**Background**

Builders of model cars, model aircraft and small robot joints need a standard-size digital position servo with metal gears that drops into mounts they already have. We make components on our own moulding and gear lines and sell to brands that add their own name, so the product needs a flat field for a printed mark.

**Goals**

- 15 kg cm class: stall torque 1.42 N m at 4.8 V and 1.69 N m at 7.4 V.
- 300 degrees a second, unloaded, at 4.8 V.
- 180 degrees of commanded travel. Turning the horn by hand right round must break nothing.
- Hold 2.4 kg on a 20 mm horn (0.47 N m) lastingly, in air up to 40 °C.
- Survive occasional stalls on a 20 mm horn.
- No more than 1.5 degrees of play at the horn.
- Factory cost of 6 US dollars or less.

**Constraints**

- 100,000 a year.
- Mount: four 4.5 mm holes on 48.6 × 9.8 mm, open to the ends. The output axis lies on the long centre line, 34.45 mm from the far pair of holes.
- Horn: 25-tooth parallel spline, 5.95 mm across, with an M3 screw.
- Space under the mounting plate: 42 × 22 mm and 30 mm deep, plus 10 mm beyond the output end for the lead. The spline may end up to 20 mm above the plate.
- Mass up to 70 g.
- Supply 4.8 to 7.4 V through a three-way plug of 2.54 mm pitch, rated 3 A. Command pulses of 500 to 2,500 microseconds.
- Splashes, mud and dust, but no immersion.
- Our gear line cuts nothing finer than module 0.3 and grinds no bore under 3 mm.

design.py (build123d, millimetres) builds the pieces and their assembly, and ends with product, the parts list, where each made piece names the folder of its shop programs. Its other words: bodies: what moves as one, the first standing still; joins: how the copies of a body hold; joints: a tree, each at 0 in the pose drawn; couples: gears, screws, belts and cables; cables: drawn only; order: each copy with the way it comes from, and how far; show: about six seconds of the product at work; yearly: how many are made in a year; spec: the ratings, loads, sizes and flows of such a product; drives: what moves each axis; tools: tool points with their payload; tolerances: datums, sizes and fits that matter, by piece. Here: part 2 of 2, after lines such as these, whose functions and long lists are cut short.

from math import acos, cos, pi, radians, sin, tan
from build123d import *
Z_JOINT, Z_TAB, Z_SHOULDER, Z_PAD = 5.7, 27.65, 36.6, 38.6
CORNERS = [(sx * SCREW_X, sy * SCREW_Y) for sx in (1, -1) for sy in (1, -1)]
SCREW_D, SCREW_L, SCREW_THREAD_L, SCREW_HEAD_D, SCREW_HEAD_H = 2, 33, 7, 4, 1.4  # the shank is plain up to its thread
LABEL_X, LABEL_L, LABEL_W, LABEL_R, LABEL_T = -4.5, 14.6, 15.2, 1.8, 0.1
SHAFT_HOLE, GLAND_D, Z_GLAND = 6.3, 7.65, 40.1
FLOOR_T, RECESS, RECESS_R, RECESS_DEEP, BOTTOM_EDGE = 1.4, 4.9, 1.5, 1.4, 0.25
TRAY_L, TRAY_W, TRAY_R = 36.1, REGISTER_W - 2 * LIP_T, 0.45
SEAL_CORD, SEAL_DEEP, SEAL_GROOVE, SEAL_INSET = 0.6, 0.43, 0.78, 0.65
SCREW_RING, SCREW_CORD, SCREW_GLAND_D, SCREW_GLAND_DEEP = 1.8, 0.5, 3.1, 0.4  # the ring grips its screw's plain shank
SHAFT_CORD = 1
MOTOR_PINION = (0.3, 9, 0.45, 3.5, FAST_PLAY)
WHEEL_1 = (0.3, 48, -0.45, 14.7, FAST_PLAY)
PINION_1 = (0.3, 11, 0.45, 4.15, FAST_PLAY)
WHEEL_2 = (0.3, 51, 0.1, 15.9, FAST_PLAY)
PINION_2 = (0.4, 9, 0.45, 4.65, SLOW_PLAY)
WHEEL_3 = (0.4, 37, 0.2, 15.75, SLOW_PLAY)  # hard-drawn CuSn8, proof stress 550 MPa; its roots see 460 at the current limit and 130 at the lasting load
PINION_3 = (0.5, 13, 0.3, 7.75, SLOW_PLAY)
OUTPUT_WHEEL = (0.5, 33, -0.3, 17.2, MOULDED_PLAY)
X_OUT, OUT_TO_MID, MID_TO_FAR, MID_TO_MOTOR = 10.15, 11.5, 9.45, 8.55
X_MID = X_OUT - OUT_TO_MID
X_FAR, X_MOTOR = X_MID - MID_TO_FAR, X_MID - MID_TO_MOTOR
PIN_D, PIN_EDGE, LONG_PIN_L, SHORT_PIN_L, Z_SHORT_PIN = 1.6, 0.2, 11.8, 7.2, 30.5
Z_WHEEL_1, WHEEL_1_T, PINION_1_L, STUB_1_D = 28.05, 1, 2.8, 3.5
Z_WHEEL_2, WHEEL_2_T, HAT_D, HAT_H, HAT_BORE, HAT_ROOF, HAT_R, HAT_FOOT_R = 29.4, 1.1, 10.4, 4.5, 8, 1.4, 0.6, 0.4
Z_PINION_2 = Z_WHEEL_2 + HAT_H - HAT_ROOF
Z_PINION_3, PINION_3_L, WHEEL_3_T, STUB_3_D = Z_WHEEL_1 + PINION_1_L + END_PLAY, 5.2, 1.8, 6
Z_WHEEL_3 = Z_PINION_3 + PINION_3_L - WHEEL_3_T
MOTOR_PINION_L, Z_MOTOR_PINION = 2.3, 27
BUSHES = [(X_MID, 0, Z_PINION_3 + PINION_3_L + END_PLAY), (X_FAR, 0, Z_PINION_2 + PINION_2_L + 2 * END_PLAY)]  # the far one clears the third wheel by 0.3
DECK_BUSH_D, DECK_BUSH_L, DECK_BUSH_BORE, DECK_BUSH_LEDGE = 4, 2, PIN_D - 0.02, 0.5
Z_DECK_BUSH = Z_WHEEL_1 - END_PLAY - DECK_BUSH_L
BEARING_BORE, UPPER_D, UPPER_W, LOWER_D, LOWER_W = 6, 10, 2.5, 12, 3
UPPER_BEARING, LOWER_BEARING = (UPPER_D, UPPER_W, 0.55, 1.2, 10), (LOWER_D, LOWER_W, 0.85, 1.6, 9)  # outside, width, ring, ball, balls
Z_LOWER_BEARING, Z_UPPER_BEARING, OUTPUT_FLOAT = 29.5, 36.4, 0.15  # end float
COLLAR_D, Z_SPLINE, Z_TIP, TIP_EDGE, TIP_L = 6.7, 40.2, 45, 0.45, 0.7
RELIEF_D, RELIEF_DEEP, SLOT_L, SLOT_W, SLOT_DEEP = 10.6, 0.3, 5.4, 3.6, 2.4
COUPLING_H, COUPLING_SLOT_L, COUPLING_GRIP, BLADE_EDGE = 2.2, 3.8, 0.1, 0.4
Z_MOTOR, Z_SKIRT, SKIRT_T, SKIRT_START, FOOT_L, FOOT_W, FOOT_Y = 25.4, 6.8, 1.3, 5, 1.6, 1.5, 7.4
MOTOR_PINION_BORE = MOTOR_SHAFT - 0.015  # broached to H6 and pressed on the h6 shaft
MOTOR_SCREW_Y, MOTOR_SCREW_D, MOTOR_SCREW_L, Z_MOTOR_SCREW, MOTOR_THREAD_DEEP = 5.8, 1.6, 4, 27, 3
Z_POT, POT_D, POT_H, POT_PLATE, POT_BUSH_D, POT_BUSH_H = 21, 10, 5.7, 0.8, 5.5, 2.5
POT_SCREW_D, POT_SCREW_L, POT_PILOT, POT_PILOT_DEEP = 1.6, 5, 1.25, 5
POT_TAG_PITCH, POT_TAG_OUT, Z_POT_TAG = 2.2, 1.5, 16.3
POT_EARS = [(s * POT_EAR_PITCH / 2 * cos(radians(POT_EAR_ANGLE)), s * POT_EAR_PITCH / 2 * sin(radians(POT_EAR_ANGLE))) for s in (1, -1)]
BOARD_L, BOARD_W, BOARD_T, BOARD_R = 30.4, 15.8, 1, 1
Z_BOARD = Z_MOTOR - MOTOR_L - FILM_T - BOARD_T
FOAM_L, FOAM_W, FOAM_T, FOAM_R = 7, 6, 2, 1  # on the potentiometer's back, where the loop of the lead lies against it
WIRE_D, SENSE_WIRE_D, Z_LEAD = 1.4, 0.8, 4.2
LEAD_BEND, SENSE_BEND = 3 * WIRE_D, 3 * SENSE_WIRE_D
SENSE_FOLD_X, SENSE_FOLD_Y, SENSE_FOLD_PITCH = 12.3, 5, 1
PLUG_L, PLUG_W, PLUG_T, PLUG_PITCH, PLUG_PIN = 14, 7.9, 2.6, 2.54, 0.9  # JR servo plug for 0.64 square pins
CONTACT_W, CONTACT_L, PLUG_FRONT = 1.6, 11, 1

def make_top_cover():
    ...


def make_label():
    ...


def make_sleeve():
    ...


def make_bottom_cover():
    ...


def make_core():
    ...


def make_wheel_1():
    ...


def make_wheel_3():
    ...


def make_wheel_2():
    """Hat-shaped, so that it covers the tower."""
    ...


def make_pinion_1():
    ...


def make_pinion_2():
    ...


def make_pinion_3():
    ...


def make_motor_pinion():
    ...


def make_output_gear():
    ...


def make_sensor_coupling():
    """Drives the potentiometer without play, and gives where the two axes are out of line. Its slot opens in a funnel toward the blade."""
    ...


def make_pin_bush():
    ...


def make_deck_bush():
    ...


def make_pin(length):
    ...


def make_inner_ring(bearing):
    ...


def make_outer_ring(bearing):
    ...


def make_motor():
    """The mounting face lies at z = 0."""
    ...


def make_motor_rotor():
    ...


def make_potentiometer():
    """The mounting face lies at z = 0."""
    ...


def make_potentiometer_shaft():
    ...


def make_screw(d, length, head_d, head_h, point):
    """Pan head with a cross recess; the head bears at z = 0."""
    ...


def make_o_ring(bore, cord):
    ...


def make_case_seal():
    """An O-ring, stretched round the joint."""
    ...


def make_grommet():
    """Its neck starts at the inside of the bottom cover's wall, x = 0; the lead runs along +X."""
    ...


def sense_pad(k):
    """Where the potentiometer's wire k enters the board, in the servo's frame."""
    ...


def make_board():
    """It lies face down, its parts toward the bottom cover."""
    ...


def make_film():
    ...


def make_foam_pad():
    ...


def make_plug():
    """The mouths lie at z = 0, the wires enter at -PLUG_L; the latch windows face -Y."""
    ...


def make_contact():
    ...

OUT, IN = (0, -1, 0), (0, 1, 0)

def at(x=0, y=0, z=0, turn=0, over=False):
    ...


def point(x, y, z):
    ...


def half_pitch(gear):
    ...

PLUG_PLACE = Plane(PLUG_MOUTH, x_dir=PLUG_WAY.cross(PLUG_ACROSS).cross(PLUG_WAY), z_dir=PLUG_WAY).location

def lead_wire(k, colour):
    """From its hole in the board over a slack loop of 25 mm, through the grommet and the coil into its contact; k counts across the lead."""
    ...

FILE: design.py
def sense_wire(k, colour):
    """From a tag of the potentiometer in a fold of 30 to 37 mm beside the lead: the board is soldered to it 15 mm clear of the sleeve."""
    back, ahead, x, tag_y, (pad_x, y) = (-1, 0, 0), (1, 0, 0), X_OUT - POT_D / 2 - POT_TAG_OUT, k * POT_TAG_PITCH, sense_pad(k)
    low = Z_BOARD + BOARD_T + SENSE_BEND + 1
    high = low + 2 * SENSE_BEND
    swing = Vector(0, y - tag_y, high - Z_POT_TAG)
    return {"d": SENSE_WIRE_D, "finish": colour, "through": [["case", point(*p), heading] for p, heading in (
        ((x, tag_y, Z_POT_TAG), back),
        ((x - swing.length / 2, (tag_y + y) / 2, (Z_POT_TAG + high + k * SENSE_WIRE_D) / 2), tuple(Vector(0, -swing.Z, swing.Y).normalized())),
        ((x, y, high), ahead), ((SENSE_FOLD_X, y, high), ahead), ((SENSE_FOLD_X + SENSE_BEND, y, low + SENSE_BEND), IN), ((SENSE_FOLD_X, y, low), back),
        ((pad_x + SENSE_BEND, y, low), back), ((pad_x, y, low - SENSE_BEND), IN), ((pad_x, y, Z_BOARD), IN))]}


CABLES = [lead_wire(1, "#5a3232 plastic"), lead_wire(0, "#d81820 plastic"), lead_wire(-1, "#f59018 plastic"),
          sense_wire(1, "black plastic"), sense_wire(0, "blue plastic"), sense_wire(-1, "red plastic")]

if __name__ == "__main__":
    bush, case_seal, contact = make_pin_bush(), make_case_seal(), make_contact()
    case_screw = make_screw(SCREW_D, SCREW_L, SCREW_HEAD_D, SCREW_HEAD_H, 0.8)
    motor_screw = make_screw(MOTOR_SCREW_D, MOTOR_SCREW_L, 3.2, 1.3, 0.3)
    sensor_screw = make_screw(POT_SCREW_D, POT_SCREW_L, 3, 1.2, 0.7)
    screw_seal = make_o_ring(SCREW_RING, SCREW_CORD)
    assembly = Compound(children=[
        at() * make_core(),  # Core-1
        at() * make_top_cover(),  # Top cover-1
        at(LABEL_X, 0, Z_PAD - LABEL_T) * make_label(),  # Label-1
        at(z=Z_JOINT) * make_sleeve(),  # Sleeve-1
        at() * make_bottom_cover(),  # Bottom cover-1
        *[at(x, y, RECESS_DEEP, 20, over=True) * case_screw for x, y in CORNERS],  # Case screw
        *[at(x, y, RECESS_DEEP + SCREW_GLAND_DEEP / 2) * screw_seal for x, y in CORNERS],  # Screw seal
        *[at(z=z) * case_seal for z in (Z_TAB + SEAL_DEEP / 2, Z_JOINT - SEAL_DEEP / 2)],  # Case seal
        at(X_MOTOR, 0, Z_MOTOR) * make_motor(),  # Motor-1
        at(X_MOTOR, 0, Z_MOTOR) * make_motor_rotor(),  # Motor rotor-1
        at(X_MOTOR, 0, Z_MOTOR_PINION + MOTOR_PINION_L, over=True) * make_motor_pinion(),  # Motor pinion-1
        *[at(X_MOTOR, s * MOTOR_SCREW_Y, Z_MOTOR_SCREW) * motor_screw for s in (1, -1)],  # Motor screw
        at(X_MID, 0, Z_DECK_BUSH) * make_pin(LONG_PIN_L),  # Middle pin-1
        at(X_FAR, 0, Z_SHORT_PIN) * make_pin(SHORT_PIN_L),  # Far pin-1
        *[at(*place) * bush for place in BUSHES],  # Pin bush
        at(X_MID, 0, Z_DECK_BUSH + DECK_BUSH_L, over=True) * make_deck_bush(),  # Deck bush-1
        at(X_MID, 0, Z_WHEEL_1, half_pitch(WHEEL_1)) * make_wheel_1(),  # First wheel-1
        at(X_MID, 0, Z_WHEEL_1) * make_pinion_1(),  # First pinion-1
        at(X_FAR, 0, Z_WHEEL_2) * make_wheel_2(),  # Second wheel-1
        at(X_FAR, 0, Z_PINION_2) * make_pinion_2(),  # Second pinion-1
        at(X_MID, 0, Z_WHEEL_3 + WHEEL_3_T, over=True) * make_wheel_3(),  # Third wheel-1
        at(X_MID, 0, Z_PINION_3 + PINION_3_L, over=True) * make_pinion_3(),  # Third pinion-1
        at(X_OUT, 0, Z_LOWER_BEARING) * make_output_gear(),  # Output gear-1
        at(X_OUT, 0, Z_LOWER_BEARING + LOWER_W + RELIEF_DEEP + SLOT_DEEP - COUPLING_H) * make_sensor_coupling(),  # Sensor coupling-1
        at(X_OUT, 0, Z_UPPER_BEARING) * make_inner_ring(UPPER_BEARING),  # Bearing inner ring-1
        at(X_OUT, 0, Z_UPPER_BEARING) * make_outer_ring(UPPER_BEARING),  # Bearing outer ring-1
        at(X_OUT, 0, Z_LOWER_BEARING) * make_inner_ring(LOWER_BEARING),  # Lower bearing inner ring-1
        at(X_OUT, 0, Z_LOWER_BEARING) * make_outer_ring(LOWER_BEARING),  # Lower bearing outer ring-1
        at(X_OUT, 0, Z_GLAND - SHAFT_CORD / 2) * make_o_ring(BEARING_BORE, SHAFT_CORD),  # Shaft seal-1
        at(X_OUT, 0, Z_POT) * make_potentiometer(),  # Potentiometer-1
        at(X_OUT, 0, Z_POT) * make_potentiometer_shaft(),  # Potentiometer shaft-1
        *[at(X_OUT + x, y, Z_POT - POT_PLATE, over=True) * sensor_screw for x, y in POT_EARS],  # Sensor screw
        at(z=Z_BOARD + BOARD_T, over=True) * make_board(),  # Board-1
        at(X_MOTOR, 0, Z_BOARD + BOARD_T) * make_film(),  # Insulating film-1
        at(X_OUT, 0, Z_POT - POT_H - FOAM_T) * make_foam_pad(),  # Foam pad-1
        at(TRAY_L / 2, 0, Z_LEAD) * make_grommet(),  # Grommet-1
        PLUG_PLACE * make_plug(),  # Plug-1
        *[PLUG_PLACE * Pos(k * PLUG_PITCH, 0, -PLUG_FRONT) * contact for k in (-1, 0, 1)],  # Plug contact
    ])

MOTOR = "brushed DC motor 17 x 20 with a locating hole, 4.8 to 7.4 V, 1.76 ohm, 3.13 mN m/A, 13500 rpm at 4.8 V"
POT = "servo potentiometer 5k linear, 330 degrees of track, no end stops, keyed bush, flatted 3 mm shaft"
BEARING, LARGE_BEARING = "ball bearing MR106 open, 6 x 10 x 2.5", "ball bearing MR126 open, 6 x 12 x 3"
PLUG = "JR servo plug, 3-way female, 2.54 pitch, 3 A, with crimp contacts"
BLACK, GEAR_STEEL = "#25282a plastic", "case-hardening steel 16MnCr5"


def copies(name, count):
    return [f"{name}-{k + 1}" for k in range(count)]


def screw_thread(d, pitch, length, plain=0):
    return [{"male": True, "d": d, "pitch": pitch, "from": [0, 0, -plain], "to": [0, 0, -length]}]


def hinge(name, x, z, **more):
    return {"name": name, "type": "hinge", "on": "case", "moves": name, "at": point(x, 0, z), "axis": OUT, **more}


def put(*names, way=OUT, travel=25):
    return {"put": list(names), "from": way, "travel": travel}


def group(name, first, *steps):
    return {"group": name, "steps": [{"put": first}, *steps]}


product = {
    "name": "Digital metal-gear servo, standard size, 15 kg cm",
    "yearly": 100000,
    "pieces": {
        "Core": {"folder": "core", "material": "PBT-GF30", "finish": "black plastic"},
        "Top cover": {"folder": "top_cover", "material": "PBT-GF30", "finish": BLACK},
        "Bottom cover": {"folder": "bottom_cover", "material": "PBT-GF30", "finish": BLACK},
        "Sleeve": {"folder": "sleeve", "material": "aluminium 6063-T6", "finish": "#0088d0 anodised aluminium"},
        "Label": {"folder": "label", "material": "PET", "finish": "black plastic"},
        "Motor pinion": {"folder": "motor_pinion", "material": "brass C360", "finish": "brass"},
        "First wheel": {"folder": "first_wheel", "material": "aluminium 7075-T6", "finish": "grey anodised aluminium"},
        "First pinion": {"folder": "first_pinion", "material": GEAR_STEEL, "finish": "steel"},
        "Second wheel": {"folder": "second_wheel", "material": "brass C360", "finish": "brass"},
        "Second pinion": {"folder": "second_pinion", "material": GEAR_STEEL, "finish": "steel"},
        "Third wheel": {"folder": "third_wheel", "material": "phosphor bronze", "finish": "bronze"},
        "Third pinion": {"folder": "third_pinion", "material": GEAR_STEEL, "finish": "steel"},
        "Output gear": {"folder": "output_gear", "material": GEAR_STEEL, "finish": "nickel"},
        "Sensor coupling": {"folder": "sensor_coupling", "material": "TPU", "finish": "white plastic"},
        "Pin bush": {"folder": "pin_bush", "material": "brass C360", "finish": "brass"},
        "Deck bush": {"folder": "deck_bush", "material": "brass C360", "finish": "brass"},
        "Board": {"folder": "board", "material": "FR4", "finish": "green plastic"},
        "Insulating film": {"folder": "film", "material": "PET", "finish": "white plastic"},
        "Foam pad": {"folder": "foam_pad", "material": "foam", "finish": "grey foam"},
        "Grommet": {"folder": "grommet", "material": "rubber NBR", "finish": "black rubber"},
        "Motor": {"bought": MOTOR, "material": "steel", "finish": "zinc steel", "grams": 13,
                  "threads": [{"male": False, "d": MOTOR_SCREW_D, "pitch": 0.35, "from": [0, s * MOTOR_SCREW_Y, 0], "to": [0, s * MOTOR_SCREW_Y, -MOTOR_THREAD_DEEP]} for s in (1, -1)]},
        "Motor rotor": {"bought": MOTOR, "material": "steel", "finish": "steel", "grams": 5.8},
        "Potentiometer": {"bought": POT, "material": "PBT-GF30", "finish": "black plastic", "grams": 1.4},
        "Potentiometer shaft": {"bought": POT, "material": "brass", "finish": "brass", "grams": 0.9},
        "Bearing inner ring": {"bought": BEARING, "material": "bearing steel 100Cr6", "finish": "steel", "grams": 0.2},
        "Bearing outer ring": {"bought": BEARING, "material": "bearing steel 100Cr6", "finish": "steel", "grams": 0.36},
        "Lower bearing inner ring": {"bought": LARGE_BEARING, "material": "bearing steel 100Cr6", "finish": "steel", "grams": 0.41},
        "Lower bearing outer ring": {"bought": LARGE_BEARING, "material": "bearing steel 100Cr6", "finish": "steel", "grams": 0.83},
        "Middle pin": {"bought": "needle roller 1.6 x 11.8, hardened and ground", "material": "bearing steel 100Cr6", "finish": "steel", "grams": 0.18},
        "Far pin": {"bought": "needle roller 1.6 x 7.2, hardened and ground", "material": "bearing steel 100Cr6", "finish": "steel", "grams": 0.11},
        "Case screw": {"bought": "thread-forming screw for plastics 2 x 33, part threaded, pan head, cross recess", "material": "steel", "finish": "blackened steel", "grams": 0.8,
                       "threads": screw_thread(SCREW_D, -0.6, SCREW_L, SCREW_L - SCREW_THREAD_L)},
        "Sensor screw": {"bought": "thread-forming screw for plastics 1.6 x 5, pan head, cross recess", "material": "steel", "finish": "zinc steel", "grams": 0.12,
                         "threads": screw_thread(POT_SCREW_D, -0.5, POT_SCREW_L)},
        "Motor screw": {"bought": "ISO7045 M1.6x4", "finish": "zinc steel"},
        "Shaft seal": {"bought": "ORING 6x1", "material": "rubber NBR", "finish": "black rubber"},
        "Screw seal": {"bought": "ORING 1.8x0.5", "material": "rubber NBR", "finish": "black rubber"},
        "Case seal": {"bought": "O-ring 34 x 0.6, NBR 70", "material": "rubber NBR", "finish": "black rubber", "grams": 0.04},
        "Plug": {"bought": PLUG, "material": "PA6", "finish": "black plastic", "grams": 0.25},
        "Plug contact": {"bought": PLUG, "material": "phosphor bronze", "finish": "nickel", "grams": 0.08},
    },
    "bodies": {
        "case": ["Core-1"],
        "output": ["Output gear-1", "Sensor coupling-1", "Lower bearing outer ring-1", "Bearing inner ring-1", "Potentiometer shaft-1"],
        "third gear": ["Third wheel-1", "Third pinion-1"],
        "second gear": ["Second wheel-1", "Second pinion-1"],
        "first gear": ["First wheel-1", "First pinion-1"],
        "rotor": ["Motor rotor-1", "Motor pinion-1"],
    },
    "joins": [
        ["Motor pinion-1", "Motor rotor-1", "press"],
        *[[f"{n} pinion-1", f"{n} wheel-1", "press"] for n in ("First", "Second", "Third")],
        ["Lower bearing outer ring-1", "Output gear-1", "press"],
        ["Sensor coupling-1", "Output gear-1", "press"], ["Potentiometer shaft-1", "Sensor coupling-1", "clamp"],
        ["Far pin-1", "Core-1", "press"], ["Middle pin-1", "Deck bush-1", "press"],
        *[[ring, screw, "press"] for ring, screw in zip(copies("Screw seal", 4), copies("Case screw", 4))],
        *[[name, "Motor-1", "glue"] for name in copies("Motor screw", 2)],  # thread-locking compound
        *[[name, "Top cover-1", "press"] for name in copies("Pin bush", 2)], ["Deck bush-1", "Core-1", "press"],
        ["Label-1", "Top cover-1", "glue"], ["Board-1", "Motor-1", "solder"], ["Foam pad-1", "Potentiometer-1", "glue"],
    ],
    "joints": [
        hinge("output", X_OUT, Z_UPPER_BEARING, range=[-90, 90]),
        hinge("third gear", X_MID, Z_WHEEL_3),
        hinge("second gear", X_FAR, Z_PINION_2),
        hinge("first gear", X_MID, Z_WHEEL_1),
        hinge("rotor", X_MOTOR, Z_MOTOR),
    ],
    "couples": [
        {"follows": "third gear", "drive": "output", "ratio": -OUTPUT_WHEEL[1] / PINION_3[1], "between": ["Third pinion-1", "Output gear-1"]},
        {"follows": "second gear", "drive": "third gear", "ratio": -WHEEL_3[1] / PINION_2[1], "between": ["Second pinion-1", "Third wheel-1"]},
        {"follows": "first gear", "drive": "second gear", "ratio": -WHEEL_2[1] / PINION_1[1], "between": ["First pinion-1", "Second wheel-1"]},
        {"follows": "rotor", "drive": "first gear", "ratio": -WHEEL_1[1] / MOTOR_PINION[1], "between": ["Motor pinion-1", "First wheel-1"]},
    ],
    "drives": [{"joint": "output", "by": ["Motor-1", "Motor rotor-1"], "rated": 0.47, "peak": 1.42, "speed": 300, "brake": False}],
    "tools": [{"on": "Output gear-1", "at": point(X_OUT, 0, Z_TIP), "payload_kg": 2.4}],  # the lasting load on a 20 mm horn
    # Supply: 4.8 to 7.4 V from the receiver or host through the 3 A plug, 2.96 A at most, on the red (+) and brown (ground) 22 AWG wires.
    # 3.3 V rail: regulator U2 on the board, 10 mA, for the controller U1 and the potentiometer.
    # Command: 500 to 2500 us pulses on the orange wire, through R1 to U1.
    # Motor: H-bridge on the board, 4 A, soldered straight to the motor's two tags. U1 drives its four gates apart, and brakes between pulses.
    # Motor current: shunt R8 to U1's comparator, which ends each pulse at the limit. Supply voltage: divider R10, R11 to U1's converter.
    # Potentiometer: three wires to J2 (3.3 V, wiper to U1's converter, ground). The output has no stop; turned by hand into the 30 degrees
    # without track, opposite mid travel, R12 makes it read as the track's end, and it runs back.
    # U1 closes the loop, ends the travel, and lowers the limit as the heat of the measured current adds up; its program is not part of this design
    # There is no brake, fuse or stop button: the host limits and cuts the supply.
    "cables": CABLES,
    # The grease on gears, pins and shaft seal and the paste on the motor's can are no pieces here
    "order": [
        {"put": ["Core-1"]},
        group("middle pin", ["Deck bush-1"], put("Middle pin-1")),
        put("@middle pin"),
        put("Far pin-1"),
        put("Potentiometer-1", "Potentiometer shaft-1", way=IN, travel=35),  # with its three wires on, and set to mid track
        put(*copies("Sensor screw", 2), way=IN),
        put("Foam pad-1", way=IN),
        group("motor", ["Motor-1", "Motor rotor-1"], put("Motor pinion-1")),
        put("@motor", way=IN, travel=30),
        put(*copies("Motor screw", 2)),
        put("Sleeve-1", way=IN, travel=30),
        put("Insulating film-1", way=IN),
        # The lead is drawn 60 mm through the grommet of the bottom cover, and it and the sensor's wires are soldered to the board outside the case
        group("bottom", ["Bottom cover-1"], put("Grommet-1"), put("Case seal-2")),
        put("Board-1", way=IN, travel=15),
        group("first gear", ["First wheel-1"], put("First pinion-1")),
        put("@first gear"),
        group("second gear", ["Second wheel-1"], put("Second pinion-1")),
        put("@second gear"),
        group("output", ["Output gear-1"], put("Sensor coupling-1", way=IN), put("Lower bearing outer ring-1", "Lower bearing inner ring-1", way=IN)),
        put("@output"),
        group("third gear", ["Third wheel-1"], put("Third pinion-1", way=IN)),
        put("@third gear"),
        put("Bearing inner ring-1", "Bearing outer ring-1"),
        put("Shaft seal-1"),
        put("Case seal-1"),
        group("top", ["Top cover-1"], put(*copies("Pin bush", 2), way=IN)),
        put("@top"),
        put("@bottom", way=IN, travel=10),  # slid up the lead until only the loop is left inside; closing the case squeezes the grommet on to the lead
        *[group(f"screw {k}", [f"Case screw-{k}"], put(f"Screw seal-{k}", travel=35)) for k in range(1, 5)],
        *[put(f"@screw {k}", way=IN, travel=40) for k in range(1, 5)],
        put("Label-1"),
        {"put": ["Plug-1", *copies("Plug contact", 3)], "from": [0, 0, 1], "travel": 30},  # comes crimped on the lead
    ],
    "tolerances": {"Motor pinion": {"features": [{"at": (0, 0, MOTOR_PINION_L / 2), "d": MOTOR_PINION_BORE, "size": "H6"}]}},
    "show": [{"move": {"output": 90}, "seconds": 1.2}, {"move": {"output": -90}, "seconds": 2.2},
             {"move": {"output": 45}, "seconds": 1.6}, {"move": {"output": 0}, "seconds": 1}],
    "spec": {"grams": 60, "volts": 7.4, "watts": 22, "mates": [["Output gear-1", "M3"]], "loads": [{"joint": "output", "newton_metres": 1.69}]},
}
